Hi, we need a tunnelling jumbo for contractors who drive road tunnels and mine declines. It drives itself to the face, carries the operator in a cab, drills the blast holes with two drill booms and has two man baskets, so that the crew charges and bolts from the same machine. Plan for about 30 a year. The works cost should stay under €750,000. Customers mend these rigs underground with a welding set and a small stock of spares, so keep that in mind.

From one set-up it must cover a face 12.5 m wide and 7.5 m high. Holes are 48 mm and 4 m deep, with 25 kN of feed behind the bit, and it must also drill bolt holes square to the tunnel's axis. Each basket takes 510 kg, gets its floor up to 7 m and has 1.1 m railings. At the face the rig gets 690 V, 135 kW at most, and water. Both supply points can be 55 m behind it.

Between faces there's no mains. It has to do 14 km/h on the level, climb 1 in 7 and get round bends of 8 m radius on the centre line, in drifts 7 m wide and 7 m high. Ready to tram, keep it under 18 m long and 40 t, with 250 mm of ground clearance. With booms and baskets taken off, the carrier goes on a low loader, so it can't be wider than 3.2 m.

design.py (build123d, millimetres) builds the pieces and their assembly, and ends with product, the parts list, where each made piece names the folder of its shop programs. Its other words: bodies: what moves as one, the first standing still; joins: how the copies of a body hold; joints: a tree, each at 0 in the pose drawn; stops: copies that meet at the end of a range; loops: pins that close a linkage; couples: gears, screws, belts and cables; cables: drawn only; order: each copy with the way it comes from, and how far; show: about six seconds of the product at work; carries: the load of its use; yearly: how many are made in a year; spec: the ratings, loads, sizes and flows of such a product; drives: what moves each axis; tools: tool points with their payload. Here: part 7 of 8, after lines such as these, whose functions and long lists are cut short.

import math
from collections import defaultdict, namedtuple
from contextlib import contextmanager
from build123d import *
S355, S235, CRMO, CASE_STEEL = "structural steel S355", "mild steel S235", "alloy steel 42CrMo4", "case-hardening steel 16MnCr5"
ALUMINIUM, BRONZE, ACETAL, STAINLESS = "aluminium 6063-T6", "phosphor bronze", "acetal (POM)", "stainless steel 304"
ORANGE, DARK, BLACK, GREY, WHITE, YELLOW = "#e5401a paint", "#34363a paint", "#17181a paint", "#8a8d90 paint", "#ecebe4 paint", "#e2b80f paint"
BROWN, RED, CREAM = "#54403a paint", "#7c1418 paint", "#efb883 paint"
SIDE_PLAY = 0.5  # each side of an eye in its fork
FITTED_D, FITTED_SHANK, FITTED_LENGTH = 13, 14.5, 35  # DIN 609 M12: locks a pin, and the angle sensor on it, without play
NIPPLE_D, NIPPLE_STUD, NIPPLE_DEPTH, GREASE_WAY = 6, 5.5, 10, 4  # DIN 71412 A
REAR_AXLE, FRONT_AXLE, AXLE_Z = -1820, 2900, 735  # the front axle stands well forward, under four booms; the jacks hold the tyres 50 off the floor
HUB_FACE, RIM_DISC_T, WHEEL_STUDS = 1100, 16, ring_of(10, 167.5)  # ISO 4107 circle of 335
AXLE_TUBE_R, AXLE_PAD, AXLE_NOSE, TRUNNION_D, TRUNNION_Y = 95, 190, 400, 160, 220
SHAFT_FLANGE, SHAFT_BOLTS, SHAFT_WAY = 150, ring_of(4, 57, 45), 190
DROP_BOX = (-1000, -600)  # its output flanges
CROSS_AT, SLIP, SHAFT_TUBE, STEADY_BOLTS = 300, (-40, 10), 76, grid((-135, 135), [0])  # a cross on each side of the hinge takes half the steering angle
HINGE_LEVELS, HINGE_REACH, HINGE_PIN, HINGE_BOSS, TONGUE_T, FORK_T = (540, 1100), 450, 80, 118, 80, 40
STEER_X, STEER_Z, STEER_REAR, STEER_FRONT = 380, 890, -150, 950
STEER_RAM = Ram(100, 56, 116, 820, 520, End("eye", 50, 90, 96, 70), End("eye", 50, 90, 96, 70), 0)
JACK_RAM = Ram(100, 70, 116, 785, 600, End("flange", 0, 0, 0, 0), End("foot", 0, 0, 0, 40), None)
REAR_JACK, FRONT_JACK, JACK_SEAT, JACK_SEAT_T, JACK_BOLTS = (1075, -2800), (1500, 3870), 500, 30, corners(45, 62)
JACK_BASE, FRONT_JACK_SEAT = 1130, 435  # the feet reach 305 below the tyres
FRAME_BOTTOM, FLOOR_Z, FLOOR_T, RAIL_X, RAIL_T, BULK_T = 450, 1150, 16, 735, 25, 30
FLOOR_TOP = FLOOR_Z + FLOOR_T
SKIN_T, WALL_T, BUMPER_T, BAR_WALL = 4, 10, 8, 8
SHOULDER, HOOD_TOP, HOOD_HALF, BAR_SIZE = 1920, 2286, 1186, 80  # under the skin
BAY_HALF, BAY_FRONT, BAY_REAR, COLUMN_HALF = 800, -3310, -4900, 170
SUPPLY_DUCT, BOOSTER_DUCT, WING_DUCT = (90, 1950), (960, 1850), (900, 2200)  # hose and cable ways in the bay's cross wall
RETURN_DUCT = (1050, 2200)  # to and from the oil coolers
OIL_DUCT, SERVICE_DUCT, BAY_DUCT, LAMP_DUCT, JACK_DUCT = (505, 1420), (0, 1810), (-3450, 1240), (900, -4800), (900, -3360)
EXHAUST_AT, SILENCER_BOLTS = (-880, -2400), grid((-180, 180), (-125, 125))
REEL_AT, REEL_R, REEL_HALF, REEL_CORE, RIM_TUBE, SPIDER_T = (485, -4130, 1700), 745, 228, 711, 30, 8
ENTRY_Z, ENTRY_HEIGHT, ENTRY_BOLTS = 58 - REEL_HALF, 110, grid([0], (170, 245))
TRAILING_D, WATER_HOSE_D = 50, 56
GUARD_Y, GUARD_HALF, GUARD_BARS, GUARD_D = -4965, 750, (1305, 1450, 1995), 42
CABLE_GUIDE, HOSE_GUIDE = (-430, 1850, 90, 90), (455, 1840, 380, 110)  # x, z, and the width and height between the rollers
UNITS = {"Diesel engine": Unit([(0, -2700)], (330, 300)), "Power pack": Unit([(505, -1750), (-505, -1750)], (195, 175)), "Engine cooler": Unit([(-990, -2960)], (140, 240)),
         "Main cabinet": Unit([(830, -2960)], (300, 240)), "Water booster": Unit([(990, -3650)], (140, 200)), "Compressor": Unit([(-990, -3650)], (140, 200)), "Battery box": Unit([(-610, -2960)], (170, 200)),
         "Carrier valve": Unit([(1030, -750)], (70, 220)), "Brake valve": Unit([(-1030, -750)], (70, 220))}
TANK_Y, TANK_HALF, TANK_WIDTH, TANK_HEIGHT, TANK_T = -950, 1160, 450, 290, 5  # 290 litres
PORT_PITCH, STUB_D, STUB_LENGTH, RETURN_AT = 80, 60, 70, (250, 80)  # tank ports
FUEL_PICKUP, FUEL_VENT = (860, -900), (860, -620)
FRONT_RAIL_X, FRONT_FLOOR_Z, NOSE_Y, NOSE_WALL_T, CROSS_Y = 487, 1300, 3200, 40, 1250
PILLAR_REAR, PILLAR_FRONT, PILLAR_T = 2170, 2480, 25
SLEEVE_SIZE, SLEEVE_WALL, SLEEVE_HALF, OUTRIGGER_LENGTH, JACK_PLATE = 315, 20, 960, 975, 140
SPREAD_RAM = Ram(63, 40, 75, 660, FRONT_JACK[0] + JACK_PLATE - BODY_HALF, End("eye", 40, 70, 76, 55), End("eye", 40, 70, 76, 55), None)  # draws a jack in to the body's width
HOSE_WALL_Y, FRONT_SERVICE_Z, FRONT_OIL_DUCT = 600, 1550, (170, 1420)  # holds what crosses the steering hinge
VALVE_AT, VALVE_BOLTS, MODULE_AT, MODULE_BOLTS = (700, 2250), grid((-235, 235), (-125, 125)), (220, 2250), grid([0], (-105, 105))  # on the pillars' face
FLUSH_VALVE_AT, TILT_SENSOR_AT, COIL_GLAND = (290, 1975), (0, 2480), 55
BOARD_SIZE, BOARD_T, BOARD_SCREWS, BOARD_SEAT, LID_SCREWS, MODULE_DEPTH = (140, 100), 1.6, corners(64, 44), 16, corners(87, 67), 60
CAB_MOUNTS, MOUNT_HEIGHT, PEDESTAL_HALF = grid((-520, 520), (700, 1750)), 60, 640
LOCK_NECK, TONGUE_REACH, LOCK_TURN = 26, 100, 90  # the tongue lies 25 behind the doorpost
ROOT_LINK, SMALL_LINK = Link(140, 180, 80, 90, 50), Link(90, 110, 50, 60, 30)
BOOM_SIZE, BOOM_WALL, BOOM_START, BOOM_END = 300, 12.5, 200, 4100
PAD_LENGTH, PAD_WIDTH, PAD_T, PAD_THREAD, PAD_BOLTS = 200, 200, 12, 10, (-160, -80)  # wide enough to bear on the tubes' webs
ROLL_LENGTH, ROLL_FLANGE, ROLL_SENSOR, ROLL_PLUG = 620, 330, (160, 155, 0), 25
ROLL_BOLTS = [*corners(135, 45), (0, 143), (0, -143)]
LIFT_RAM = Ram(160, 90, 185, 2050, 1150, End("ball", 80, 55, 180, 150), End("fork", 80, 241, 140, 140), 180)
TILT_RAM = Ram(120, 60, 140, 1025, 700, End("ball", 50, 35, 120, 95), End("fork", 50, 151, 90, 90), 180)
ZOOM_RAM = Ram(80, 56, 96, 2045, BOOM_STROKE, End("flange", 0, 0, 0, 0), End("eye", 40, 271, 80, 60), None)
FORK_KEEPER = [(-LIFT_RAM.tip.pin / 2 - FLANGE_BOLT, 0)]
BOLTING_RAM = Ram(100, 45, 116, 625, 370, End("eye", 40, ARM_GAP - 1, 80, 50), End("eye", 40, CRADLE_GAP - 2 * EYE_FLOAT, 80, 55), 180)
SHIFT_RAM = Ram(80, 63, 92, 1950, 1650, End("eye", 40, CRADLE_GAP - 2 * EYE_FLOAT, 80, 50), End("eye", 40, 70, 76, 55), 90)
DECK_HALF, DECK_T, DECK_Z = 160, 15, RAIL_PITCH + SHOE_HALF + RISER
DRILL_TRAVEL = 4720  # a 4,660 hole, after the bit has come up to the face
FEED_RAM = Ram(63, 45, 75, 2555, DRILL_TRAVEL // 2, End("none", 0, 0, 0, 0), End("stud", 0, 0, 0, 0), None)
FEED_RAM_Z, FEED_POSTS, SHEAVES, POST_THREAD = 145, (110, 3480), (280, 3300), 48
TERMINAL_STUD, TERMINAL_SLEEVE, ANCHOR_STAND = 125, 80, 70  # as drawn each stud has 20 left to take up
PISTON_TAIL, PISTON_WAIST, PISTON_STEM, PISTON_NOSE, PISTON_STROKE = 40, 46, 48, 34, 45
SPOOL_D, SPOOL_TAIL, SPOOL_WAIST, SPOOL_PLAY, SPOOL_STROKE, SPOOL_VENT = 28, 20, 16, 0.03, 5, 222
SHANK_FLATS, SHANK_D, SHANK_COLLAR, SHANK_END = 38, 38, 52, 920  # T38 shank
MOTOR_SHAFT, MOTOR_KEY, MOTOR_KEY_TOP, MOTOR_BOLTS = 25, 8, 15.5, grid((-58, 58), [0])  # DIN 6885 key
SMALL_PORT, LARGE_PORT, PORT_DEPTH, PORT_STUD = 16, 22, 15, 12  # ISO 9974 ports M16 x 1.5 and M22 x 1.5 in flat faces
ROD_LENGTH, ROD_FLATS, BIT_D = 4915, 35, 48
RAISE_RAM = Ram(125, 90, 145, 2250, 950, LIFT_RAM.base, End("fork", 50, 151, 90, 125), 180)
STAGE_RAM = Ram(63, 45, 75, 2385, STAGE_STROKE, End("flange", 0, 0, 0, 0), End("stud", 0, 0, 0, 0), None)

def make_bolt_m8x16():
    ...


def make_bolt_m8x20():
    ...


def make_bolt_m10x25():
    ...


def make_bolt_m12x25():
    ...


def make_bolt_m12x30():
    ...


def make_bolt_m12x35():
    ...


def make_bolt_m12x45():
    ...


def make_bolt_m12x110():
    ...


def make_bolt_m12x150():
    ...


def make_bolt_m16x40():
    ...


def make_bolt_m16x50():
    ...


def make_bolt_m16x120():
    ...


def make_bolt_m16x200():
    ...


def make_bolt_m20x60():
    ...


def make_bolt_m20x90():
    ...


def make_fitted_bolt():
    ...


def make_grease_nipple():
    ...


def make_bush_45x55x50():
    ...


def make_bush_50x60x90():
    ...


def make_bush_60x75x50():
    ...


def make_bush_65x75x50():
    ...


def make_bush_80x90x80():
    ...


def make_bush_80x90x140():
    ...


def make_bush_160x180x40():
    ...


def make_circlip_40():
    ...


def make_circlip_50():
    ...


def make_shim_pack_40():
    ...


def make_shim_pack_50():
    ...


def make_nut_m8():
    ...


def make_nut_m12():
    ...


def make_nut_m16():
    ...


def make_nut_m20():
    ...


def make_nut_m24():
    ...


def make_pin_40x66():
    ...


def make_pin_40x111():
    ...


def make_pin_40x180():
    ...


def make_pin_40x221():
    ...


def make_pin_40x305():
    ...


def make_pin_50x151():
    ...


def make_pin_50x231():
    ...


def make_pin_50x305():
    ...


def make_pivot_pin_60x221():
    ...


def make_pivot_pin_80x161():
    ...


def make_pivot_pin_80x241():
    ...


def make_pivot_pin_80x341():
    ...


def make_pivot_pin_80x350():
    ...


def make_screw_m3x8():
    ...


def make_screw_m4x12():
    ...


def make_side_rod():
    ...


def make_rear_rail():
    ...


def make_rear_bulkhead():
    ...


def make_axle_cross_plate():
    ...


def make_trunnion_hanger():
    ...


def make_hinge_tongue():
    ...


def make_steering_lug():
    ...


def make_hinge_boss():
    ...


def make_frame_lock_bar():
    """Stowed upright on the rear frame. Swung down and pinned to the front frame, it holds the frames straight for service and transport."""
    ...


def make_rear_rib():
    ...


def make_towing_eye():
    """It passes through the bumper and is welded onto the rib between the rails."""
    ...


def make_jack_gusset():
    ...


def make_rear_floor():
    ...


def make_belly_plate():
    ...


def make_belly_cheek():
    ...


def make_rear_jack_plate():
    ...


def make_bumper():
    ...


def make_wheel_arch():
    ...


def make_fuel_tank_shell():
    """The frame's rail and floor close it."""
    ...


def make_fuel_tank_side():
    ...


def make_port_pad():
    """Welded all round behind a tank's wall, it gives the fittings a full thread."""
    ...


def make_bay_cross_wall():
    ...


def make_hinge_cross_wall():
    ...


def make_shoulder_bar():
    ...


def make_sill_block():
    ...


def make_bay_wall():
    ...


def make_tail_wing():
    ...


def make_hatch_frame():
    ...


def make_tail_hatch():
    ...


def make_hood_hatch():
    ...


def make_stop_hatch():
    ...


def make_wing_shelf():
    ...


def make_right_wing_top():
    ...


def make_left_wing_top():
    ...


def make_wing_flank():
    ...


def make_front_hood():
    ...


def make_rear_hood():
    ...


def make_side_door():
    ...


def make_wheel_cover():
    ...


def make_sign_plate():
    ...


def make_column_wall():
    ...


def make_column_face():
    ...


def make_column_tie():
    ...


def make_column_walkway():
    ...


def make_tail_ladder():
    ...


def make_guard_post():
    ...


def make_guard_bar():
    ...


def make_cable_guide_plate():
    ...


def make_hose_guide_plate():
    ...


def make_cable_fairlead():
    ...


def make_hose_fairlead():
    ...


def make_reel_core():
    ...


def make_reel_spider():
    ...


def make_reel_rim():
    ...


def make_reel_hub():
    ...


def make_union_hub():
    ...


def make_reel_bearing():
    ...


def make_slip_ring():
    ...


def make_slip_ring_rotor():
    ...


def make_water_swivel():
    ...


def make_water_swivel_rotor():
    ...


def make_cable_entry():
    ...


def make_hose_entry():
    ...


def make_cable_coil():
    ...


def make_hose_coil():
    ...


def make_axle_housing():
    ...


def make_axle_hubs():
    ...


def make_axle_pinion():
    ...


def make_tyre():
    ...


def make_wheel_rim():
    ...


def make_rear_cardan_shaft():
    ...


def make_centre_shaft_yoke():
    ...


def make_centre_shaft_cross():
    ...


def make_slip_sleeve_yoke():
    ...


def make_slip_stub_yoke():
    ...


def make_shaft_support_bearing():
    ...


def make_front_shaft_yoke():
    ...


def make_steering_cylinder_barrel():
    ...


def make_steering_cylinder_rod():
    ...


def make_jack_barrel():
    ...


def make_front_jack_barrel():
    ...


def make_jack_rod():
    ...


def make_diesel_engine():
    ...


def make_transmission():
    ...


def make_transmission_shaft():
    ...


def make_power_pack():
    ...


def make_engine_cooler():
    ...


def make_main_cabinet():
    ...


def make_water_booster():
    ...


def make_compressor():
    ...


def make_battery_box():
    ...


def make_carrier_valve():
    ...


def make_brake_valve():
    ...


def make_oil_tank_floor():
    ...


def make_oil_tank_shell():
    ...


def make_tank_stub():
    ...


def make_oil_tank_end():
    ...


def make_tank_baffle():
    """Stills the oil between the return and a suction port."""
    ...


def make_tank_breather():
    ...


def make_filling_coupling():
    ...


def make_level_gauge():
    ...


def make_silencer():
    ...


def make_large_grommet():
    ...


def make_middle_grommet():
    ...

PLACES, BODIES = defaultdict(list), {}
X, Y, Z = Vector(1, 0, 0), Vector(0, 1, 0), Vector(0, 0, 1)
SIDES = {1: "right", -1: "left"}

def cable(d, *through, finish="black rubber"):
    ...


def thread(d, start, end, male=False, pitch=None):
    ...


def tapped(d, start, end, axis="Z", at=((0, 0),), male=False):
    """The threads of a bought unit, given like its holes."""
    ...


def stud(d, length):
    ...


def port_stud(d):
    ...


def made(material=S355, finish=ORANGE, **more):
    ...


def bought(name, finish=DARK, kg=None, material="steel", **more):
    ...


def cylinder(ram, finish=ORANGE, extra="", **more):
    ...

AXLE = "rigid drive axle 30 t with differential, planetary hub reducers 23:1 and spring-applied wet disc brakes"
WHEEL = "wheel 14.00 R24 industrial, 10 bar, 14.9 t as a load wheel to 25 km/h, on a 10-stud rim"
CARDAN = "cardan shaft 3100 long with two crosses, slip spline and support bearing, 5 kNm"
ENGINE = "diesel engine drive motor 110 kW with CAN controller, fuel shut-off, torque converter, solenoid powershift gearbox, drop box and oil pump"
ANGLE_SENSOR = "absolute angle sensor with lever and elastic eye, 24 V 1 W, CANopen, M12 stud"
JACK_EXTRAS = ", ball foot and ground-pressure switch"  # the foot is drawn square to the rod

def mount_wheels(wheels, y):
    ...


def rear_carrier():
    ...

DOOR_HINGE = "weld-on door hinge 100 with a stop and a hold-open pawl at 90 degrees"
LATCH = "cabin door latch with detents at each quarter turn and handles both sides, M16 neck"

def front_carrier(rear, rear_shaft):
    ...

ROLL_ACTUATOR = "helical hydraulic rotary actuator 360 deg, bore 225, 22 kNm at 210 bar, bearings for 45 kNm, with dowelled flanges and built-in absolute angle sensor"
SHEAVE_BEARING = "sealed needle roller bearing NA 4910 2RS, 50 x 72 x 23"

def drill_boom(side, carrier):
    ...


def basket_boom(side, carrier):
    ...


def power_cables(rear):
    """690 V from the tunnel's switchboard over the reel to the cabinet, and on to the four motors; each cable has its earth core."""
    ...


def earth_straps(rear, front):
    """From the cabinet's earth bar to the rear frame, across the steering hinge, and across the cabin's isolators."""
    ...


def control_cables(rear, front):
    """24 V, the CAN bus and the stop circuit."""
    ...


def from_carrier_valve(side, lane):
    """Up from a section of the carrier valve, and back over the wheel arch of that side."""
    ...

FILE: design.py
def carrier_hoses(rear, front):
    """Each oil line is drawn as one wrapped bundle of its pressure, return and signal hoses."""
    cable(70, *rear.run((-385, -2500, 1865, Z * 0.5 - X), (EXHAUST_AT[0] + 280, EXHAUST_AT[1], HOOD_TOP + 14, Z)), finish="stainless steel")
    valve_x, valve_y = UNITS["Carrier valve"].places[0]
    flank, top = valve_x - 80, FLOOR_TOP + 260
    for z in (1930, 2000):
        cable(45, *rear.run((-135, -3060, z, -X), (-950, -3120, z + 70, -X)))  # coolant
    for side in SIDES:
        x, out = side * OIL_DUCT[0], X * side
        cable(STUB_D, *rear.run((x, TANK_Y, SHOULDER - STUB_LENGTH, -Z), (x, TANK_Y, FLOOR_TOP + 380, -Z)))  # suction
        pickup = (side * FUEL_PICKUP[0], FUEL_PICKUP[1])
        cable(12, *rear.run((*pickup, 690, Z), (*pickup, FLOOR_TOP + 60, Z), (side * 800, -1200, 1760, -Y - out * 0.3), (side * 330, -2150, 1790, -Y - out * 0.5), (side * 150, -2320, 1770, -out)))  # fuel
        cable(70, *rear.run((x, -670, OIL_DUCT[1] + 15, Y), (x, -HINGE_REACH, OIL_DUCT[1] + 15, Y)),
              *front.run((side * 400, 30, 1090, Y - out * 0.3), (side * FRONT_OIL_DUCT[0], HOSE_WALL_Y, FRONT_OIL_DUCT[1], Y), (side * 150, PILLAR_FRONT, 1450, Y), (side * 150, 2800, 1850, Z), (side * 440, 2610, VALVE_AT[1] - 40, out - Y * 0.3)))
        cable(25, *rear.run((flank, valve_y + 160, 1330 + 30 * side, -X), (x + 120, -570, 1340 + 20 * side, -X), (x, -HINGE_REACH, OIL_DUCT[1] - 40, Y)),
              *front.run((side * 640, -200, 1200, Y * 0.4 - Z), (side * 650, 30, 970, Y - out * 0.5), (side * 300, HINGE_REACH, 980, Y), (side * STEER_X, 700, STEER_Z + 70, Y)))  # steering
        cable(30, *rear.run((990 + side * 22, -3510, 1685, Z), (WING_DUCT[0] + side * 22, BAY_FRONT, WING_DUCT[1] + 25, Y), (WING_DUCT[0] + side * 22, -2600, WING_DUCT[1] + 25, Y),
                            (500 + side * 22, -1900, 2150, Y - X - Z * 0.4), (side * 22, -1300, SERVICE_DUCT[1] - 15, Y), (side * 22, -HINGE_REACH, SERVICE_DUCT[1] - 15, Y)),
              *front.run((side * 22, 300, 1520, Y), (side * 22, HOSE_WALL_Y, FRONT_SERVICE_Z - 15, Y), (side * 50, PILLAR_FRONT, 1500, Y), (side * 70, 2640, 1780, Z), (side * (FLUSH_VALVE_AT[0] - 90), PILLAR_FRONT + 45, FLUSH_VALVE_AT[1] - 30, out)), finish="#7d7654 rubber")  # flushing water
        cable(36, *front.run((side * FLUSH_VALVE_AT[0], PILLAR_FRONT + 70, FLUSH_VALVE_AT[1] - 20, Y), (side * 480, 2690, 2000, out), (side * 900, 2720, 2030, out),
                             (side * (VALVE_AT[0] + 380), PILLAR_FRONT + 140, VALVE_AT[1] - 70, out + Z)))  # water and mist join the drill's bundle
        duct = (side * (WING_DUCT[0] + 25), BAY_FRONT, WING_DUCT[1] - 15 * side)
        cable(25, *rear.run(*from_carrier_valve(side, 0), (duct[0], -2500, duct[2], -Y), (*duct, -Y), (side * 865, -3750, 2120, -Y - Z * 0.3),
                            (side * 940, REEL_AT[1], REEL_AT[2] + 44, -Z)))  # reel motor
        cable(20, *rear.run(*from_carrier_valve(side, 1), *[(side * WING_DUCT[0] - 32, y, WING_DUCT[1] - 20, -Y) for y in (-2500, BAY_FRONT)], (side * 850, -3400, 2000, -Z), (side * 860, -3370, 1400, -Z),
                            (side * JACK_DUCT[0], JACK_DUCT[1], FLOOR_Z, -Z), (side * REAR_JACK[0], REAR_JACK[1] - 58, 1000, Y)))  # rear jack
    cable(50, *rear.run((100, REEL_AT[1], REEL_AT[2] - 42, -Z), (-40, -3750, BAY_DUCT[1], Y), (COLUMN_HALF, *BAY_DUCT, X), (885, *BAY_DUCT, X)), finish="#7d7654 rubber")  # swivel to booster
    cable(WATER_HOSE_D, *rear.run((HOSE_GUIDE[0], -4480, 2165, -Y - Z * 0.7), (HOSE_GUIDE[0], GUARD_Y - 30, HOSE_GUIDE[1], -Y), (HOSE_GUIDE[0], GUARD_Y - 110, HOSE_GUIDE[1], -Y)), finish="#7d7654 rubber")  # wound in to its coupling
    cable(42, *rear.run((595, -830, 1400, X), (flank, -830, 1370, X)))  # each pack's return, 140 l/min at full power, to the manifold
    cable(42, *rear.run((-OIL_DUCT[0], -830, 1516, Z), (-280, -830, 1745, X), (500, -830, 1745, X), (valve_x - 50, -830, top, -Z)))
    cooled, inlet = [(RETURN_DUCT[0] + u, RETURN_DUCT[1]) for u in (29, -29)], SHOULDER + TANK_T + RETURN_AT[1]
    cable(56, *rear.run((valve_x, valve_y - 180, top - 50, -Y), (cooled[0][0], -1330, 1780, Z - Y), *[(cooled[0][0], y, cooled[0][1], -Y) for y in (-2400, BAY_FRONT)], (1030, -3520, 1686, -Z)))  # to the coolers, at 3 m/s
    cable(56, *rear.run((990, -3460, 1686, Z), *[(cooled[1][0], y, cooled[1][1], Y) for y in (BAY_FRONT, -2400)], (700, -1750, inlet, Y - X), (RETURN_AT[0], TANK_Y - TANK_WIDTH / 2 - STUB_LENGTH, inlet, Y)))  # and on to the tank
    cable(16, *rear.run((-990, -3490, FLOOR_TOP + 520, Z), (-WING_DUCT[0], BAY_FRONT - 50, WING_DUCT[1] + 40, Y), (-WING_DUCT[0], -2750, WING_DUCT[1] + 40, Y), (-780, -2000, 2150, Y + X * 0.4), (-38, -1300, SERVICE_DUCT[1] + 22, Y),
                        (-38, -HINGE_REACH, SERVICE_DUCT[1] + 22, Y)), *front.run((-38, 300, 1570, Y), (-38, HOSE_WALL_Y, FRONT_SERVICE_Z + 22, Y), (-90, PILLAR_FRONT, 1540, Y), (-110, 2600, 1760, Z), (50 - FLUSH_VALVE_AT[0], PILLAR_FRONT + 45, FLUSH_VALVE_AT[1] - 60, Z)))  # air with oil mist
    cable(16, *front.run(*[(x, PILLAR_FRONT + 20, FLUSH_VALVE_AT[1] + 10, X) for x in (90 - FLUSH_VALVE_AT[0], FLUSH_VALVE_AT[0] - 90)]))  # and on from the left block's inlet to the right one's
    cable(25, *rear.run((205, -770, 1500, X), (330, -770, 1610, X + Z), (700, -770, 1660, X), (valve_x - 50, -770, top, -Z)))  # the gearbox's pump feeds the carrier valve
    cable(25, *rear.run((flank, -720, 1380, -X), (595, -720, 1420, -X)))  # its carry-over is linked with each pack, so that diesel or mains works every section
    cable(25, *rear.run((valve_x - 50, -720, top, Z), (650, -720, 1745, -X), (-280, -720, 1745, -X), (-OIL_DUCT[0], -720, 1516, -Z)))
    cable(20, *rear.run(*from_carrier_valve(-1, 2), (-760, -2500, 1800, -Y), (-740, -2850, 1720, -Y), (-840, -2960, FLOOR_TOP + 520, -X)))  # cooler fan
    cable(20, *rear.run((valve_x - 50, -660, top, Z), (650, -660, 1745, -X), (-600, -660, 1745, -X), (-flank, -660, FLOOR_TOP + 130, -X)))  # charges the brake valve
    cable(12, *rear.run((-flank, -800, 1240, X), (-300, -800, 1240, X), (-212, -800, FLOOR_Z, -Z), (-300, -1200, 850, -Y), (-330, REAR_AXLE + AXLE_TUBE_R, AXLE_Z, -Y)))  # rear brakes
    cable(12, *rear.run((-flank, -720, 1240, X), (-220, -595, 1250, X), (-120, -595, FLOOR_Z, -Z), (-90, -560, 880, -Z), (-50, -HINGE_REACH - BULK_T, AXLE_Z + 62, Y), (-50, -HINGE_REACH + 10, AXLE_Z + 62, Y), (-30, -CROSS_AT, AXLE_Z + 160, Y)),
          *front.run((0, 0, AXLE_Z + 220, Y), (0, CROSS_AT, AXLE_Z + 160, Y - Z * 0.5), (0, HINGE_REACH, AXLE_Z + 78, Y), (0, CROSS_Y + BULK_T, AXLE_Z + 78, Y), (330, FRONT_AXLE - AXLE_TUBE_R, AXLE_Z, Y)))  # front brakes


def aim(hand, swing, lift, reach, tilt, feed_swing):
    axes = ("boom swing", "boom lift", "boom extension", "feed tilt", "feed swing")
    return {f"{hand} {axis}": value for axis, value in zip(axes, (swing, lift, reach, tilt, feed_swing))}


def hoist(hand, slew, lift, reach):
    axes = ("slew", "lift", "level", "first stage", "second stage")
    return {f"{hand} basket {axis}": value for axis, value in zip(axes, (slew, lift, lift, reach, reach))}


def both(axis, value):
    return {f"{hand} {axis}": value for hand in SIDES.values()}


REAR, REAR_SHAFT = rear_carrier()
FRONT, FRONT_WHEELS = front_carrier(REAR, REAR_SHAFT)
power_cables(REAR)
earth_straps(REAR, FRONT)
control_cables(REAR, FRONT)
carrier_hoses(REAR, FRONT)
for flank in SIDES:
    basket_boom(flank, FRONT)
mount_wheels(FRONT_WHEELS, FRONT_AXLE)  # they would be in the way of the basket cylinders' pins
for flank in SIDES:
    drill_boom(flank, FRONT)

AT_FACE = {**aim("right", 15, -14, 700, 12, -9), **aim("left", -7, 25, 1100, -29, 6), **hoist("right", 0, 0, 0), **hoist("left", -12, 12, -400), "steering": 0}
AT_WALL = {**aim("right", 5, 30, 200, -32, 0), **aim("left", 3, 25, 500, -29, -4), **hoist("right", 4, -24, 1000), **hoist("left", -12, 25, 1200), "steering": 0}
STOWED = {**aim("right", 33, 14, -320, -17, -28), **aim("left", -27, 15, -20, -22, 27), **hoist("right", 7, -28.5, -600), **hoist("left", -16, 10.5, -400),
          **both("roll-over", 0), **both("bolting joint", 0), **both("feed extension", -1100)}
JACKS_UP = {f"{end} {hand} jack": JACK_BASE - JACK_RAM.closed for end in ("front", "rear") for hand in SIDES.values()}
SHOW = [
    {"move": {**AT_FACE, **both("feed extension", 500)}, "seconds": 1.2},
    {"move": {**AT_FACE, **both("drill travel", DRILL_TRAVEL), **both("drill rotation", 1440), **both("percussion", -PISTON_STROKE), **both("spool", -SPOOL_STROKE)}, "seconds": 1.4, "steady": True},
    {"move": {**AT_FACE, **both("drill travel", 0), **both("percussion", 0), **both("spool", 0), **both("feed extension", 0)}, "seconds": 0.6},
    {"move": {**AT_WALL, "right roll-over": -108, "left roll-over": 120, **both("bolting joint", 50)}, "seconds": 1.3},
    {"move": STOWED, "seconds": 1.2},
    {"move": {**STOWED, **JACKS_UP}, "seconds": 0.3},
    {"move": {**STOWED, **both("outrigger", -SPREAD_RAM.stroke)}, "seconds": 0.3},
    {"move": {**STOWED, "steering": 15, "tramming": -720, "cable reel": 40, "hose reel": -40}, "seconds": 0.9},
]


def copies(name, piece):
    return [place * piece for place in PLACES[name]]


PIECES = {
    "Bolt M8x16": {"bought": "ISO4017 M8x16"},
    "Bolt M8x20": {"bought": "ISO4017 M8x20"},
    "Bolt M10x25": {"bought": "ISO4017 M10x25"},
    "Bolt M12x25": {"bought": "ISO4017 M12x25"},
    "Bolt M12x30": {"bought": "ISO4017 M12x30"},
    "Bolt M12x35": {"bought": "ISO4017 M12x35"},
    "Bolt M12x45": {"bought": "ISO4017 M12x45"},
    "Bolt M12x110": {"bought": "ISO4017 M12x110"},
    "Bolt M12x150": {"bought": "ISO4017 M12x150"},
    "Bolt M16x40": {"bought": "ISO4017 M16x40"},
    "Bolt M16x50": {"bought": "ISO4017 M16x50"},
    "Bolt M16x120": {"bought": "ISO4017 M16x120"},
    "Bolt M16x200": {"bought": "ISO4017 M16x200"},
    "Bolt M20x60": {"bought": "ISO4017 M20x60"},
    "Bolt M20x90": {"bought": "ISO4017 M20x90"},
    "Fitted bolt": bought("hexagon fitted bolt DIN 609 M12 x 35, class 10.9", "blackened steel", threads=tapped(12, -FITTED_SHANK, -FITTED_LENGTH, male=True)),
    "Grease nipple": bought("cone-head grease nipple DIN 71412 A M6 x 1", "zinc steel", threads=stud(NIPPLE_D, NIPPLE_STUD)),
    "Bush 45x55x50": bought("plain bush ISO 4379 45 x 55 x 50, high-tensile bronze with graphite plugs", "bronze", material="bronze"),
    "Bush 50x60x90": bought("plain bush ISO 4379 50 x 60 x 90, high-tensile bronze with graphite plugs, grease hole and grooves", "bronze", material="bronze"),
    "Bush 60x75x50": bought("plain bush ISO 4379 60 x 75 x 50, high-tensile bronze with graphite plugs", "bronze", material="bronze"),
    "Bush 65x75x50": bought("plain bush ISO 4379 65 x 75 x 50, high-tensile bronze with graphite plugs", "bronze", material="bronze"),
    "Bush 80x90x80": bought("plain bush ISO 4379 80 x 90 x 80, high-tensile bronze with graphite plugs", "bronze", material="bronze"),
    "Bush 80x90x140": bought("plain bush ISO 4379 80 x 90 x 140, high-tensile bronze with graphite plugs, grease hole and grooves", "bronze", material="bronze"),
    "Bush 160x180x40": bought("plain bush ISO 4379 160 x 180 x 40, high-tensile bronze with graphite plugs", "bronze", material="bronze"),
    "Circlip 40": bought("shaft circlip DIN 471 40 x 1.75, groove 37.5 x 1.85", "blackened spring steel", material="spring steel", flexible=True),
    "Circlip 50": bought("shaft circlip DIN 471 50 x 2, groove 47 x 2.15", "blackened spring steel", material="spring steel", flexible=True),
    "Shim pack 40": bought("shim washers DIN 988 40 x 50, pack of 5 x 1", "steel"),
    "Shim pack 50": bought("shim washers DIN 988 50 x 62, pack of 5 x 1", "steel"),
    "Nut M8": {"bought": "ISO4032 M8"},
    "Nut M12": {"bought": "ISO4032 M12"},
    "Nut M16": {"bought": "ISO4032 M16"},
    "Nut M20": {"bought": "ISO4032 M20"},
    "Nut M24": {"bought": "ISO4032 M24"},
    "Pin 40x66": made(CRMO, "zinc steel"),
    "Pin 40x111": made(CRMO, "zinc steel"),
    "Pin 40x180": made(CRMO, "zinc steel"),
    "Pin 40x221": made(CRMO, "zinc steel"),
    "Pin 40x305": made(CRMO, "zinc steel"),
    "Pin 50x151": made(CRMO, "zinc steel"),
    "Pin 50x231": made(CRMO, "zinc steel"),
    "Pin 50x305": made(CRMO, "zinc steel"),
    "Pivot pin 60x221": made(CRMO, "zinc steel"),
    "Pivot pin 80x161": made(CRMO, "zinc steel"),
    "Pivot pin 80x241": made(CRMO, "zinc steel"),
    "Pivot pin 80x341": made(CRMO, "zinc steel"),
    "Pivot pin 80x350": made(CRMO, "zinc steel"),
    "Screw M3x8": {"bought": "ISO4762 M3x8"},
    "Screw M4x12": {"bought": "ISO4762 M4x12"},
    "Side rod": {"bought": "ROD M16x480"},
    "Rear rail": made(),
    "Rear bulkhead": made(),
    "Axle cross plate": made(),
    "Trunnion hanger": made(),
    "Hinge tongue": made(),
    "Steering lug": made(),
    "Hinge boss": made(),
    "Frame lock bar": made(finish=RED),
    "Rear rib": made(),
    "Towing eye": made(finish=DARK),
    "Jack gusset": made(),
    "Rear floor": made(),
    "Belly plate": made(),
    "Belly cheek": made(),
    "Rear jack plate": made(),
    "Bumper": made(),
    "Wheel arch": made(),
    "Fuel tank shell": made(),
    "Fuel tank side": made(),
    "Port pad": made(),
    "Bay cross wall": made(),
    "Hinge cross wall": made(),
    "Shoulder bar": made(),
    "Sill block": made(),
    "Bay wall": made(),
    "Tail wing": made(),
    "Hatch frame": made(),
    "Tail hatch": made(),
    "Hood hatch": made(finish=BROWN, folder="tail_hatch"),
    "Stop hatch": made(),
    "Wing shelf": made(),
    "Right wing top": made(finish=BROWN),
    "Left wing top": made(finish=BROWN),
    "Wing flank": made(finish=BROWN),
    "Front hood": made(finish=BROWN),
    "Rear hood": made(finish=BROWN),
    "Side door": made(),
    "Wheel cover": made(),
    "Sign plate": made(finish=WHITE),
    "Column wall": made(),
    "Column face": made(),
    "Column tie": made(),
    "Column walkway": made(finish=BLACK),
    "Tail ladder": made(finish=RED),
    "Guard post": made(finish=DARK),
    "Guard bar": made(S235, DARK),
    "Cable guide plate": made(finish=DARK),
    "Hose guide plate": made(finish=DARK),
    "Cable fairlead": bought("four-roller fairlead 90 x 90", "zinc steel", 9),
    "Hose fairlead": bought("four-roller fairlead 380 x 110", "zinc steel", 16),
    "Reel core": made(S235),
    "Reel spider": made(),
    "Reel rim": made(S235),
    "Reel hub": made(finish="steel"),
    "Union hub": made(finish="steel"),
    "Reel bearing": bought("two-bolt flange plain bearing, shaft 60", DARK, 1.8, threads=tapped(12, 0, 24, at=MOTOR_BOLTS)),
    "Slip ring": bought("slip ring 4 x 250 A, 1000 V, IP67, with keyed hollow shaft and end-of-cable switch", GREY, 9),
    "Slip ring rotor": bought("slip ring 4 x 250 A, 1000 V, IP67, with keyed hollow shaft and end-of-cable switch", "brass"),
    "Water swivel": bought("water swivel 38 mm, 20 bar, with keyed hollow shaft", "brass", 4),
    "Water swivel rotor": bought("water swivel 38 mm, 20 bar, with keyed hollow shaft", "stainless steel", 1.5),
    "Cable entry": bought("earthed terminal box 1000 V 250 A, IP67, with strain-relief gland for 50 mm cable", GREY, 4, threads=tapped(12, -REEL_HALF, 22 - REEL_HALF, at=ENTRY_BOLTS)),
    "Hose entry": bought("flanged elbow with clamp coupling for 38 mm water hose", "zinc steel", 4, threads=tapped(12, -REEL_HALF, 22 - REEL_HALF, at=ENTRY_BOLTS)),
    "Cable coil": bought("trailing mains cable 690 V, 3 x 70 + 3 x 16 mm2, 50 across, 70 m on the reel", "#d8b511 rubber", 280, "rubber"),
    "Hose coil": bought("water hose 38 mm, 65 m", "#7d7654 rubber", 110, "rubber"),
    "Axle housing": bought(AXLE, DARK, 850, "cast iron"),
    "Axle hubs": bought(AXLE, GREY, 420, threads=[t for s in (1, -1) for t in tapped(20, s * HUB_FACE, s * (HUB_FACE + 45), "X", WHEEL_STUDS, True)]),
    "Axle pinion": bought(AXLE, "steel", threads=tapped(12, AXLE_NOSE, AXLE_NOSE - 20, "Y", SHAFT_BOLTS)),
    "Tyre": bought(WHEEL, "black rubber", 170, "rubber"),
    "Wheel rim": bought(WHEEL, GREY, 95),
    "Rear cardan shaft": bought("flanged cardan shaft 420 long, 5 kNm", BLACK, 20),
    "Centre shaft yoke": bought(CARDAN, BLACK),
    "Centre shaft cross": bought(CARDAN, "steel"),
    "Slip sleeve yoke": bought(CARDAN, BLACK),
    "Slip stub yoke": bought(CARDAN, BLACK),
    "Shaft support bearing": bought(CARDAN, DARK),
    "Front shaft yoke": bought(CARDAN, BLACK, 42),
    "Steering cylinder barrel": cylinder(STEER_RAM),
    "Steering cylinder rod": cylinder(STEER_RAM, "chrome"),
    "Jack barrel": cylinder(JACK_RAM, ORANGE, JACK_EXTRAS),
    "Front jack barrel": cylinder(JACK_RAM, ORANGE, JACK_EXTRAS),
    "Jack rod": cylinder(JACK_RAM, "chrome", JACK_EXTRAS),
    "Diesel engine": bought(ENGINE, "#3d4a5c paint", 620),
    "Transmission": bought(ENGINE, GREY, 520),
    "Transmission shaft": bought(ENGINE, "steel", threads=tapped(12, DROP_BOX[0], DROP_BOX[0] + 20, "Y", SHAFT_BOLTS) + tapped(12, DROP_BOX[1], DROP_BOX[1] - 20, "Y", SHAFT_BOLTS)),
    "Power pack": bought("hydraulic power pack 690 V 55 kW, piston pumps 110 and 60 cm3, with relief valves and filters", "#2f5d8a paint", 620),
    "Engine cooler": bought("engine and oil cooler 110 kW with hydraulic fan", BLACK, 140),
    "Main cabinet": bought("switch cabinet 690 V 160 A: main breaker, earth-fault relay, star-delta starters, two-channel stop relay, 24 V 80 A supply", "#c9ccc8 paint", 480),
    "Water booster": bought("water booster pump 690 V 11 kW, 100 l/min at 15 bar, with oil coolers", "#2f5d8a paint", 190),
    "Compressor": bought("screw compressor 690 V 7.5 kW, 1 m3/min at 7 bar, with shank lubricator", GREY, 160),
    "Battery box": bought("battery 24 V 150 Ah in a box, with 250 A fuse and isolator", "black plastic", 95),
    "Carrier valve": bought("proportional valve bank, 6 sections with steering priority, carry-over and return manifold, 24 V 40 W, CANopen, 250 bar", DARK, 55),
    "Brake valve": bought("brake valve block with accumulators, proportional service valve and two dump valves that open without current, 24 V 50 W", DARK, 30),
    "Oil tank floor": made(),
    "Oil tank shell": made(),
    "Tank stub": made(S235),
    "Oil tank end": made(),
    "Tank baffle": made(),
    "Tank breather": bought("tank breather filter 10 um, M12", "black plastic", 0.3, threads=stud(12, 18)),
    "Filling coupling": bought("dry-break filling coupling for fuel or oil, M24, with bonded seal", "zinc steel", 0.5, threads=stud(24, 35)),
    "Level gauge": bought("screw-in oil level gauge with dial, 250 long, M24, with bonded seal", "zinc steel", 0.5, threads=stud(24, 35)),
    "Silencer": bought("exhaust silencer with catalyser 200 x 730", BLACK, 32),
    "Large grommet": bought("NBR grommet 120 for a 128 hole in 10 plate", "black rubber", material="rubber"),
    "Middle grommet": bought("NBR grommet 80 for an 88 hole in 10 plate", "black rubber", material="rubber"),
    "Small grommet": bought("NBR grommet 50 for a 58 hole in 16 plate", "black rubber", material="rubber"),
    "Earth stud": bought("earth stud M10 with toothed lock washer and ring lug", "brass", material="brass", threads=stud(10, WALL_T)),
    "Tail lamp": bought("LED tail lamp 24 V 5 W, M8 stud", "#f3c9c4 plastic", 0.3, "PC", threads=stud(8, 12)),
    "Side reflector": bought("side reflector 110 x 110, M8 stud", "#d8d8d2 plastic", 0.1, "PC", threads=stud(8, 12)),
    "Aerial": bought("WLAN aerial 450 on a spring foot, M16 neck", WHITE, 0.5, threads=stud(16, 26)),
    "Stop button": bought("emergency stop button in a box, 40 mm head, 2 NC, 24 V, M16 neck", "red plastic", 0.25, "PC", threads=stud(16, 26)),
    "Front rail": made(),
    "Front bulkhead": made(),
    "Front cross plate": made(),
    "Front rib": made(),
    "Outrigger gusset": made(),
    "Pillar web": made(),
    "Hinge fork plate": made(),
    "Axle seat": made(),
    "Front floor": made(),
    "Hose wall": made(),
    "Nose wall": made(),
    "Nose gusset": made(),
    "Pillar back": made(),
    "Pillar face": made(),
    "Pillar band": made(),
    "Pillar saddle": made(),
    "Outrigger beam": made(),
    "Outrigger collar": made(),
    "Outrigger leg": made(),
    "Outrigger lug": made(),
    "Spread cylinder barrel": cylinder(SPREAD_RAM, ORANGE, " and length sensor"),
    "Spread cylinder rod": cylinder(SPREAD_RAM, "chrome", " and length sensor"),
    "Jack housing": made(),
    "Jack seat": made(),
    "Jack cap": made(),
    "Step stringer": made(),
    "Step tread": made(finish=YELLOW),
    "Step grip": made(S235, YELLOW),
    "Valve bank": bought("proportional valve bank, 18 sections, 24 V 60 W, CANopen, 250 bar, with hand levers for lowering", DARK, 150),
    "Flushing valve": bought("solenoid valve block for flushing water, blow-out air and oil mist, 3 coils 24 V 12 W, 20 bar", "brass", 7),
    "Tilt sensor": bought("two-axis tilt sensor 24 V 1 W, CANopen, M8 stud", "black plastic", 0.3, threads=stud(8, 12)),
    "Module box": bought("die-cast enclosure 190 x 150 x 60, IP67", GREY, 0.9, "aluminium", threads=tapped(3, BOARD_SEAT, 6, at=BOARD_SCREWS) + tapped(4, MODULE_DEPTH, MODULE_DEPTH - 12, at=LID_SCREWS)),
    "Module lid": bought("gasketed lid for the enclosure 190 x 150", GREY, 0.3, "aluminium"),
    "Boom module board": made("FR4", "green"),
    "Work lamp": bought("LED work lamp 24 V 35 W on a lockable swivel foot, M10 stud", BLACK, 1.3, "aluminium", threads=stud(10, 14)),
    "Work lamp lens": bought("LED work lamp 24 V 35 W on a lockable swivel foot, M10 stud", "#fff6dc plastic", 0.1, "PC"),
    "Cabin pedestal": made(),
    "Cabin isolator": bought("rubber-metal isolator 120 x 60, M16 stud and M16 thread", BLACK, 1.6, threads=stud(16, 29) + tapped(16, MOUNT_HEIGHT, MOUNT_HEIGHT - 34)),
    "Cabin floor": made(),
    "Cabin rear shell": made(),
    "Cabin front shell": made(),
    "Rear window frame": made(finish=BLACK),
    "Cabin roof": made(finish=BROWN),
    "Lamp guard": made(),
    "Cabin door": made(),
    "Door sill": made(),
    "Door seal": bought("self-adhesive EPDM foam door seal, 15 wide", "black rubber", material="foam"),
    "Door hinge leaf": bought(DOOR_HINGE, BLACK),
    "Door hinge strap": bought(DOOR_HINGE, BLACK),
    "Door lock": bought(LATCH, "black plastic", 0.2, threads=stud(16, LOCK_NECK)),
    "Door handle": bought(LATCH, "black plastic", 0.4),
    "Lock tongue": bought(LATCH, "zinc steel"),
    "Handrail": made(S235, YELLOW),
    "Rear glass": bought("laminated glass 1384 x 624 x 8", "clear", material="glass"),
    "Quarter glass": bought("laminated glass 314 x 844 x 8", "clear", material="glass"),
    "Front glass": bought("laminated glass 744 x 1294 x 8", "clear", material="glass"),
    "Door glass": bought("laminated glass 644 x 824 x 8", "clear", material="glass"),
    "Cabin cooler": bought("cabin air conditioner 24 V 600 W with three fans", "#9a6a5c paint", 48),
    "Cabin cooler grilles": bought("cabin air conditioner 24 V 600 W with three fans", "black plastic", 6),
    "Rear camera": bought("reversing camera 24 V 3 W, M8 stud", "black plastic", 0.4, threads=stud(8, 9)),
    "Rear wiper": bought("window wiper 24 V 30 W with arm and blade, M8 stud", "black plastic", 1.2, threads=stud(8, 9)),
    "Beacon": bought("LED warning beacon 24 V 10 W, M10 stud", "#f08a12 plastic", 0.5, "PC", threads=stud(10, 14)),
    "Seat": bought("suspension seat with armrests and two electric joysticks", "black plastic", 55),
    "Console": bought("operator console 24 V 120 W: rig computer, 15 inch touch screen, fuse panel, electric steering wheel, gear lever, throttle and brake pedals and emergency stop 2 NC", DARK, 60),
    "Root lug": made(),
    "Pillar lug": made(),
    "Lift crossbar": made(),
    "Wrist lug": made(),
    "Tilt lug": made(),
    "Small lug": made(),
    "Main link": made(CRMO),
    "Small link": made(CRMO),
    "Boom tube": made(),
    "Boom butt": made(),
    "Boom collar": made(),
    "Boom wing": made(),
    "Boom keel": made(),
    "Hose hanger": made(finish=DARK),
    "Inner tube": made(),
    "Inner bulkhead": made(),
    "Inner butt": made(),
    "Inner wing": made(),
    "Inner keel": made(),
    "Wear pad": made(BRONZE, "bronze"),
    "Pad bolt": bought("combi bolt M10 x 25, class 10.9, with captive wedge-lock washers", "zinc steel", threads=stud(10, BOOM_WALL + PAD_THREAD)),
    "Long pad bolt": bought("combi bolt M10, 30 under its captive wedge-lock washers, class 10.9", "zinc steel", threads=stud(10, SLEEVE_WALL + PAD_THREAD)),
    "Wear shoe": made(ACETAL, "white plastic"),
    "Shoe peg": made(ACETAL, "white plastic"),
    "Head plate": made(),
    "Roll plate": made(),
    "Roll arm": made(),
    "Cheek boss": made(),
    "Cradle cheek": made(),
    "Cradle deck": made(),
    "Lift cylinder barrel": cylinder(LIFT_RAM),
    "Lift cylinder rod": cylinder(LIFT_RAM, "chrome", threads=[t for s in SIDES for t in tapped(12, s * LIFT_RAM.tip.width / 2, s * (ROOT_LINK.size / 2 + SIDE_PLAY), "Y", FORK_KEEPER)]),
    "Lift cylinder ball": cylinder(LIFT_RAM, "steel"),
    "Tilt cylinder barrel": cylinder(TILT_RAM),
    "Tilt cylinder rod": cylinder(TILT_RAM, "chrome"),
    "Tilt cylinder ball": cylinder(TILT_RAM, "steel"),
    "Telescope cylinder barrel": cylinder(ZOOM_RAM, DARK, " and length sensor"),
    "Telescope cylinder rod": cylinder(ZOOM_RAM, "chrome", " and length sensor"),
    "Bolting cylinder barrel": cylinder(BOLTING_RAM),
    "Bolting cylinder rod": cylinder(BOLTING_RAM, "chrome"),
    "Shift cylinder barrel": cylinder(SHIFT_RAM, ORANGE, " and length sensor"),
    "Shift cylinder rod": cylinder(SHIFT_RAM, "chrome", " and length sensor"),
    "Roll actuator housing": bought(ROLL_ACTUATOR, ORANGE, 150, threads=tapped(20, 0, 38, "X", ROLL_BOLTS)),
    "Roll actuator shaft": bought(ROLL_ACTUATOR, "steel", 100, threads=tapped(20, ROLL_LENGTH, ROLL_LENGTH - 38, "X", ROLL_BOLTS)),
    "Roll dowel": bought("hardened dowel pin ISO 8734 25 m6 x 60", "steel"),
    "Angle sensor": bought(ANGLE_SENSOR, "black plastic", 0.4, threads=stud(12, 15)),
    "Angle sensor lever": bought(ANGLE_SENSOR, "stainless steel"),
    "Short sensor driver": bought("shoulder screw 12 x 110, M10", "blackened steel", threads=stud(10, 16)),
    "Long sensor driver": bought("shoulder screw 12 x 160, M10", "blackened steel", threads=stud(10, 16)),
    "Feed beam": made(ALUMINIUM, DARK),
    "Rail strip": made(STAINLESS, "stainless steel"),
    "Pad frame": made(ALUMINIUM, "aluminium"),
    "Deck riser": made(ALUMINIUM, "aluminium"),
    "Slide pad": made("TPU", "#d9a520 plastic"),
    "Pad pin": bought("coiled spring pin ISO 8750 10 x 80", "blackened spring steel", material="spring steel"),
    "Beam rear plate": made(),
    "Beam front plate": made(),
    "Nose rib": made(),
    "Nose plate": made(),
    "Face pad": bought("rubber buffer 125 x 155 with M16 stud", "black rubber", 2.6, threads=stud(16, 22)),
    "Centraliser insert": made(ACETAL, "black plastic"),
    "Flange bolt": bought("hexagon flange bolt DIN 6921 M12 x 35", "zinc steel", threads=stud(12, 35)),
    "Carriage deck": made(finish=DARK),
    "Rope lug": made(finish=DARK),
    "Rope anchor": made(finish=DARK),
    "Rope tab": made(finish=DARK),
    "Rope terminal": bought("swaged stud terminal M20 x 125 on 12 mm compacted wire rope, 125 kN", "zinc steel", threads=stud(20, TERMINAL_STUD)),
    "Drum deck": made(finish=DARK),
    "Drum cheek": made(finish=DARK),
    "Hose drum": bought("polyamide hose sheave 400 x 196, five grooves, 40 bore", "black plastic", 9, "PA6"),
    "Hose manifold": bought("bulkhead hose manifold, 8 ports and a sensor socket, on a bracket", "zinc steel", 7),
    "Steady deck": made(finish=DARK),
    "Steady post": made(finish=DARK),
    "Rope sheave": made(CRMO, "zinc steel"),
    "Sheave bearing outer ring": bought(SHEAVE_BEARING, "steel"),
    "Sheave bearing inner ring": bought(SHEAVE_BEARING, "steel"),
    "Feed cylinder barrel": cylinder(FEED_RAM, DARK, ", ported rod, sheave journals and length sensor", threads=tapped(16, DECK_Z - FEED_RAM_Z, POST_THREAD, at=[(FEED_RAM.closed - x + u, 0) for x in FEED_POSTS for u in (-25, 25)])),
    "Feed cylinder rod": cylinder(FEED_RAM, "chrome", ", ported rod, sheave journals and length sensor", threads=tapped(24, 0, 48, "X", male=True)),
    "Drill saddle": made(finish=BLACK),
    "Drill backhead": made(CRMO, BLACK),
    "Percussion cylinder": made(CRMO, BLACK),
    "Guide O-ring": {"bought": "ORING 55x3"},
    "Cap O-ring": {"bought": "ORING 31x3"},
    "Spigot O-ring": {"bought": "ORING 57x3"},
    "Damper O-ring": {"bought": "ORING 69x3"},
    "Liner O-ring": {"bought": "ORING 85x3"},
    "Rear piston guide": made(BRONZE, "bronze"),
    "Front piston guide": made(BRONZE, "bronze"),
    "Rear piston seal": bought("polyurethane percussion rod seal 40 x 50 x 7", "blue rubber", material="TPU"),
    "Front piston seal": bought("polyurethane percussion rod seal 48 x 58 x 7", "blue rubber", material="TPU"),
    "Hammer piston": made(CASE_STEEL, "steel"),
    "Damper liner": made(CRMO, "steel"),
    "Damper piston": made(BRONZE, "bronze"),
    "Gear housing": made(CRMO, BLACK),
    "Gear cover": made(CRMO, BLACK),
    "Flushing head": made(STAINLESS, "stainless steel"),
    "Flushing seal": bought("water-resistant polyurethane flushing seal 38 x 48 x 7", "blue rubber", material="TPU"),
    "Seal plate": made(STAINLESS, "stainless steel"),
    "Thrust bearing": bought("cylindrical roller thrust bearing 81208, 40 x 68 x 19", "steel"),
    "Chuck gear": made(CASE_STEEL, "steel"),
    "Drill pinion": made(CASE_STEEL, "steel"),
    "Rotation motor": bought("orbital hydraulic motor 125 cm3, 200 bar, 360 Nm, long keyed shaft 25", BLACK, 9),
    "Rotation motor shaft": bought("orbital hydraulic motor 125 cm3, 200 bar, 360 Nm, long keyed shaft 25", "steel", 1.8),
    "Accumulator": bought("diaphragm accumulator 0.5 l, 250 bar, M22 x 1.5", BLACK, 4, threads=port_stud(LARGE_PORT)),
    "Spool valve": made(CASE_STEEL, "steel"),
    "Spool cap": made(BRONZE, "bronze"),
    "Small port plug": bought("flush hexagon socket plug M16 x 1.5, with sealant", "zinc steel", threads=port_stud(SMALL_PORT)),
    "Large port plug": bought("sealing plug ISO 9974 M22 x 1.5", "zinc steel", threads=port_stud(LARGE_PORT)),
    "Drill dowel": {"bought": "ISO2338 10x30"},
    "Shank adapter": bought("shank adapter T38, hexagon 38 drive, with collar and side flushing", "blackened steel", threads=[thread(SHANK_D, (0, 0, SHANK_END - 85), (0, 0, SHANK_END), True, 15.6)]),
    "Rod coupling": bought("coupling sleeve T38", "blackened steel", threads=[thread(SHANK_D, (0, 0, -85), (0, 0, 85), False, 15.6)]),
    "Drill rod": bought("drifter rod T38 - hexagon 35 - R32, 4915 long", "blackened steel", threads=[thread(SHANK_D, (0, 0, 85), (0, 0, 0), True, 15.6), thread(32, (0, 0, ROD_LENGTH - 55), (0, 0, ROD_LENGTH), True, 12.7)]),
    "Button bit": bought("carbide button bit 48, R32", "#c9a227 paint", threads=[thread(32, (0, 0, -55), (0, 0, 0), False, 12.7)]),
    "Raise lug": made(),
    "Raise cylinder barrel": cylinder(RAISE_RAM),
    "Raise cylinder rod": cylinder(RAISE_RAM, "chrome"),
    "Raise cylinder ball": cylinder(RAISE_RAM, "steel"),
    "Basket boom tube": made(),
    "Middle tube": made(),
    "Fly tube": made(),
    "Outer collar": made(),
    "Middle collar": made(),
    "Fly collar": made(),
    "Fly butt": made(),
    "Fly cheek": made(),
    "Level lug": made(),
    "Chain tray": made(),
    "Chain carrier": made(finish=CREAM),
    "Carrier bush": bought("ribbed polyethylene hose bush for square tube 80 x 4, 50 bore", "black plastic", material="LDPE"),
    "Carrier arm": made(),
    "Stage cylinder barrel": cylinder(STAGE_RAM, ORANGE, ", ported rod and length sensor"),
    "Stage cylinder rod": cylinder(STAGE_RAM, "chrome", ", ported rod and length sensor", threads=tapped(24, 0, 55, "X", male=True)),
    "Basket cheek": made(),
    "Basket floor": made(),
    "Basket bearer": made(),
    "Basket tower": made(),
    "Side platform": made(finish=WHITE),
    "Fence sill": made(),
    "Toe board": made(),
    "Platform toe board": made(finish=WHITE, folder="toe_board"),
    "Top rail": made(S235, CREAM),
    "Knee rail": made(S235, CREAM),
    "Rail plug": bought("ribbed polyethylene plug for tube 30 x 3", "black plastic", material="LDPE"),
    "Gate rail": made(S235, CREAM),
    "Drop bar": made(S235, CREAM),
    "Drop bar sleeve": made(finish=CREAM),
    "Fence post": made(finish=CREAM),
    "Basket panel": bought("basket control box 24 V with joysticks and emergency stop 2 NC, CANopen", DARK, 4),
}

if __name__ == "__main__":
    assembly = Compound(children=[
        *copies("Bolt M8x16", make_bolt_m8x16()),  # Bolt M8x16
        *copies("Bolt M8x20", make_bolt_m8x20()),  # Bolt M8x20
        *copies("Bolt M10x25", make_bolt_m10x25()),  # Bolt M10x25
        *copies("Bolt M12x25", make_bolt_m12x25()),  # Bolt M12x25
        *copies("Bolt M12x30", make_bolt_m12x30()),  # Bolt M12x30
        *copies("Bolt M12x35", make_bolt_m12x35()),  # Bolt M12x35
        *copies("Bolt M12x45", make_bolt_m12x45()),  # Bolt M12x45
        *copies("Bolt M12x110", make_bolt_m12x110()),  # Bolt M12x110
        *copies("Bolt M12x150", make_bolt_m12x150()),  # Bolt M12x150
        *copies("Bolt M16x40", make_bolt_m16x40()),  # Bolt M16x40
        *copies("Bolt M16x50", make_bolt_m16x50()),  # Bolt M16x50
        *copies("Bolt M16x120", make_bolt_m16x120()),  # Bolt M16x120
        *copies("Bolt M16x200", make_bolt_m16x200()),  # Bolt M16x200
        *copies("Bolt M20x60", make_bolt_m20x60()),  # Bolt M20x60
        *copies("Bolt M20x90", make_bolt_m20x90()),  # Bolt M20x90
        *copies("Fitted bolt", make_fitted_bolt()),  # Fitted bolt
        *copies("Grease nipple", make_grease_nipple()),  # Grease nipple
        *copies("Bush 45x55x50", make_bush_45x55x50()),  # Bush 45x55x50
        *copies("Bush 50x60x90", make_bush_50x60x90()),  # Bush 50x60x90
        *copies("Bush 60x75x50", make_bush_60x75x50()),  # Bush 60x75x50

        *copies("Bush 65x75x50", make_bush_65x75x50()),  # Bush 65x75x50
        *copies("Bush 80x90x80", make_bush_80x90x80()),  # Bush 80x90x80
        *copies("Bush 80x90x140", make_bush_80x90x140()),  # Bush 80x90x140
        *copies("Bush 160x180x40", make_bush_160x180x40()),  # Bush 160x180x40
        *copies("Circlip 40", make_circlip_40()),  # Circlip 40
        *copies("Circlip 50", make_circlip_50()),  # Circlip 50
        *copies("Shim pack 40", make_shim_pack_40()),  # Shim pack 40
        *copies("Shim pack 50", make_shim_pack_50()),  # Shim pack 50
        *copies("Nut M8", make_nut_m8()),  # Nut M8
        *copies("Nut M12", make_nut_m12()),  # Nut M12
        *copies("Nut M16", make_nut_m16()),  # Nut M16
        *copies("Nut M20", make_nut_m20()),  # Nut M20
        *copies("Nut M24", make_nut_m24()),  # Nut M24
        *copies("Pin 40x66", make_pin_40x66()),  # Pin 40x66
        *copies("Pin 40x111", make_pin_40x111()),  # Pin 40x111
        *copies("Pin 40x180", make_pin_40x180()),  # Pin 40x180
        *copies("Pin 40x221", make_pin_40x221()),  # Pin 40x221
        *copies("Pin 40x305", make_pin_40x305()),  # Pin 40x305
        *copies("Pin 50x151", make_pin_50x151()),  # Pin 50x151
        *copies("Pin 50x231", make_pin_50x231()),  # Pin 50x231
        *copies("Pin 50x305", make_pin_50x305()),  # Pin 50x305
        *copies("Pivot pin 60x221", make_pivot_pin_60x221()),  # Pivot pin 60x221
        *copies("Pivot pin 80x161", make_pivot_pin_80x161()),  # Pivot pin 80x161
        *copies("Pivot pin 80x241", make_pivot_pin_80x241()),  # Pivot pin 80x241
        *copies("Pivot pin 80x341", make_pivot_pin_80x341()),  # Pivot pin 80x341
        *copies("Pivot pin 80x350", make_pivot_pin_80x350()),  # Pivot pin 80x350
        *copies("Screw M3x8", make_screw_m3x8()),  # Screw M3x8
        *copies("Screw M4x12", make_screw_m4x12()),  # Screw M4x12
        *copies("Side rod", make_side_rod()),  # Side rod
        *copies("Rear rail", make_rear_rail()),  # Rear rail
        *copies("Rear bulkhead", make_rear_bulkhead()),  # Rear bulkhead
        *copies("Axle cross plate", make_axle_cross_plate()),  # Axle cross plate
        *copies("Trunnion hanger", make_trunnion_hanger()),  # Trunnion hanger
        *copies("Hinge tongue", make_hinge_tongue()),  # Hinge tongue
        *copies("Steering lug", make_steering_lug()),  # Steering lug
        *copies("Hinge boss", make_hinge_boss()),  # Hinge boss
        *copies("Frame lock bar", make_frame_lock_bar()),  # Frame lock bar
        *copies("Rear rib", make_rear_rib()),  # Rear rib
        *copies("Towing eye", make_towing_eye()),  # Towing eye
        *copies("Jack gusset", make_jack_gusset()),  # Jack gusset
        *copies("Rear floor", make_rear_floor()),  # Rear floor
        *copies("Belly plate", make_belly_plate()),  # Belly plate
        *copies("Belly cheek", make_belly_cheek()),  # Belly cheek
        *copies("Rear jack plate", make_rear_jack_plate()),  # Rear jack plate
        *copies("Bumper", make_bumper()),  # Bumper
        *copies("Wheel arch", make_wheel_arch()),  # Wheel arch
        *copies("Fuel tank shell", make_fuel_tank_shell()),  # Fuel tank shell
        *copies("Fuel tank side", make_fuel_tank_side()),  # Fuel tank side
        *copies("Port pad", make_port_pad()),  # Port pad
        *copies("Bay cross wall", make_bay_cross_wall()),  # Bay cross wall
        *copies("Hinge cross wall", make_hinge_cross_wall()),  # Hinge cross wall
        *copies("Shoulder bar", make_shoulder_bar()),  # Shoulder bar
        *copies("Sill block", make_sill_block()),  # Sill block
        *copies("Bay wall", make_bay_wall()),  # Bay wall
        *copies("Tail wing", make_tail_wing()),  # Tail wing
        *copies("Hatch frame", make_hatch_frame()),  # Hatch frame
        *copies("Tail hatch", make_tail_hatch()),  # Tail hatch
        *copies("Hood hatch", make_hood_hatch()),  # Hood hatch
        *copies("Stop hatch", make_stop_hatch()),  # Stop hatch
        *copies("Wing shelf", make_wing_shelf()),  # Wing shelf
        *copies("Right wing top", make_right_wing_top()),  # Right wing top
        *copies("Left wing top", make_left_wing_top()),  # Left wing top
        *copies("Wing flank", make_wing_flank()),  # Wing flank
        *copies("Front hood", make_front_hood()),  # Front hood
        *copies("Rear hood", make_rear_hood()),  # Rear hood
        *copies("Side door", make_side_door()),  # Side door
        *copies("Wheel cover", make_wheel_cover()),  # Wheel cover
        *copies("Sign plate", make_sign_plate()),  # Sign plate
        *copies("Column wall", make_column_wall()),  # Column wall
        *copies("Column face", make_column_face()),  # Column face
        *copies("Column tie", make_column_tie()),  # Column tie
        *copies("Column walkway", make_column_walkway()),  # Column walkway
        *copies("Tail ladder", make_tail_ladder()),  # Tail ladder
        *copies("Guard post", make_guard_post()),  # Guard post
        *copies("Guard bar", make_guard_bar()),  # Guard bar
        *copies("Cable guide plate", make_cable_guide_plate()),  # Cable guide plate
        *copies("Hose guide plate", make_hose_guide_plate()),  # Hose guide plate
        *copies("Cable fairlead", make_cable_fairlead()),  # Cable fairlead
        *copies("Hose fairlead", make_hose_fairlead()),  # Hose fairlead
        *copies("Reel core", make_reel_core()),  # Reel core
        *copies("Reel spider", make_reel_spider()),  # Reel spider
        *copies("Reel rim", make_reel_rim()),  # Reel rim
        *copies("Reel hub", make_reel_hub()),  # Reel hub
        *copies("Union hub", make_union_hub()),  # Union hub
        *copies("Reel bearing", make_reel_bearing()),  # Reel bearing
        *copies("Slip ring", make_slip_ring()),  # Slip ring
        *copies("Slip ring rotor", make_slip_ring_rotor()),  # Slip ring rotor
        *copies("Water swivel", make_water_swivel()),  # Water swivel
        *copies("Water swivel rotor", make_water_swivel_rotor()),  # Water swivel rotor
        *copies("Cable entry", make_cable_entry()),  # Cable entry
        *copies("Hose entry", make_hose_entry()),  # Hose entry
        *copies("Cable coil", make_cable_coil()),  # Cable coil
        *copies("Hose coil", make_hose_coil()),  # Hose coil
        *copies("Axle housing", make_axle_housing()),  # Axle housing
        *copies("Axle hubs", make_axle_hubs()),  # Axle hubs
        *copies("Axle pinion", make_axle_pinion()),  # Axle pinion
        *copies("Tyre", make_tyre()),  # Tyre
        *copies("Wheel rim", make_wheel_rim()),  # Wheel rim
        *copies("Rear cardan shaft", make_rear_cardan_shaft()),  # Rear cardan shaft
        *copies("Centre shaft yoke", make_centre_shaft_yoke()),  # Centre shaft yoke
        *copies("Centre shaft cross", make_centre_shaft_cross()),  # Centre shaft cross
        *copies("Slip sleeve yoke", make_slip_sleeve_yoke()),  # Slip sleeve yoke
        *copies("Slip stub yoke", make_slip_stub_yoke()),  # Slip stub yoke
        *copies("Shaft support bearing", make_shaft_support_bearing()),  # Shaft support bearing
        *copies("Front shaft yoke", make_front_shaft_yoke()),  # Front shaft yoke
        *copies("Steering cylinder barrel", make_steering_cylinder_barrel()),  # Steering cylinder barrel
        *copies("Steering cylinder rod", make_steering_cylinder_rod()),  # Steering cylinder rod
        *copies("Jack barrel", make_jack_barrel()),  # Jack barrel
        *copies("Front jack barrel", make_front_jack_barrel()),  # Front jack barrel
        *copies("Jack rod", make_jack_rod()),  # Jack rod
        *copies("Diesel engine", make_diesel_engine()),  # Diesel engine
        *copies("Transmission", make_transmission()),  # Transmission
        *copies("Transmission shaft", make_transmission_shaft()),  # Transmission shaft
        *copies("Power pack", make_power_pack()),  # Power pack
        *copies("Engine cooler", make_engine_cooler()),  # Engine cooler
        *copies("Main cabinet", make_main_cabinet()),  # Main cabinet
        *copies("Water booster", make_water_booster()),  # Water booster
        *copies("Compressor", make_compressor()),  # Compressor
        *copies("Battery box", make_battery_box()),  # Battery box
        *copies("Carrier valve", make_carrier_valve()),  # Carrier valve
        *copies("Brake valve", make_brake_valve()),  # Brake valve
        *copies("Oil tank floor", make_oil_tank_floor()),  # Oil tank floor
        *copies("Oil tank shell", make_oil_tank_shell()),  # Oil tank shell
        *copies("Tank stub", make_tank_stub()),  # Tank stub
        *copies("Oil tank end", make_oil_tank_end()),  # Oil tank end
        *copies("Tank baffle", make_tank_baffle()),  # Tank baffle
        *copies("Tank breather", make_tank_breather()),  # Tank breather
        *copies("Filling coupling", make_filling_coupling()),  # Filling coupling
        *copies("Level gauge", make_level_gauge()),  # Level gauge
        *copies("Silencer", make_silencer()),  # Silencer
        *copies("Large grommet", make_large_grommet()),  # Large grommet
        *copies("Middle grommet", make_middle_grommet()),  # Middle grommet
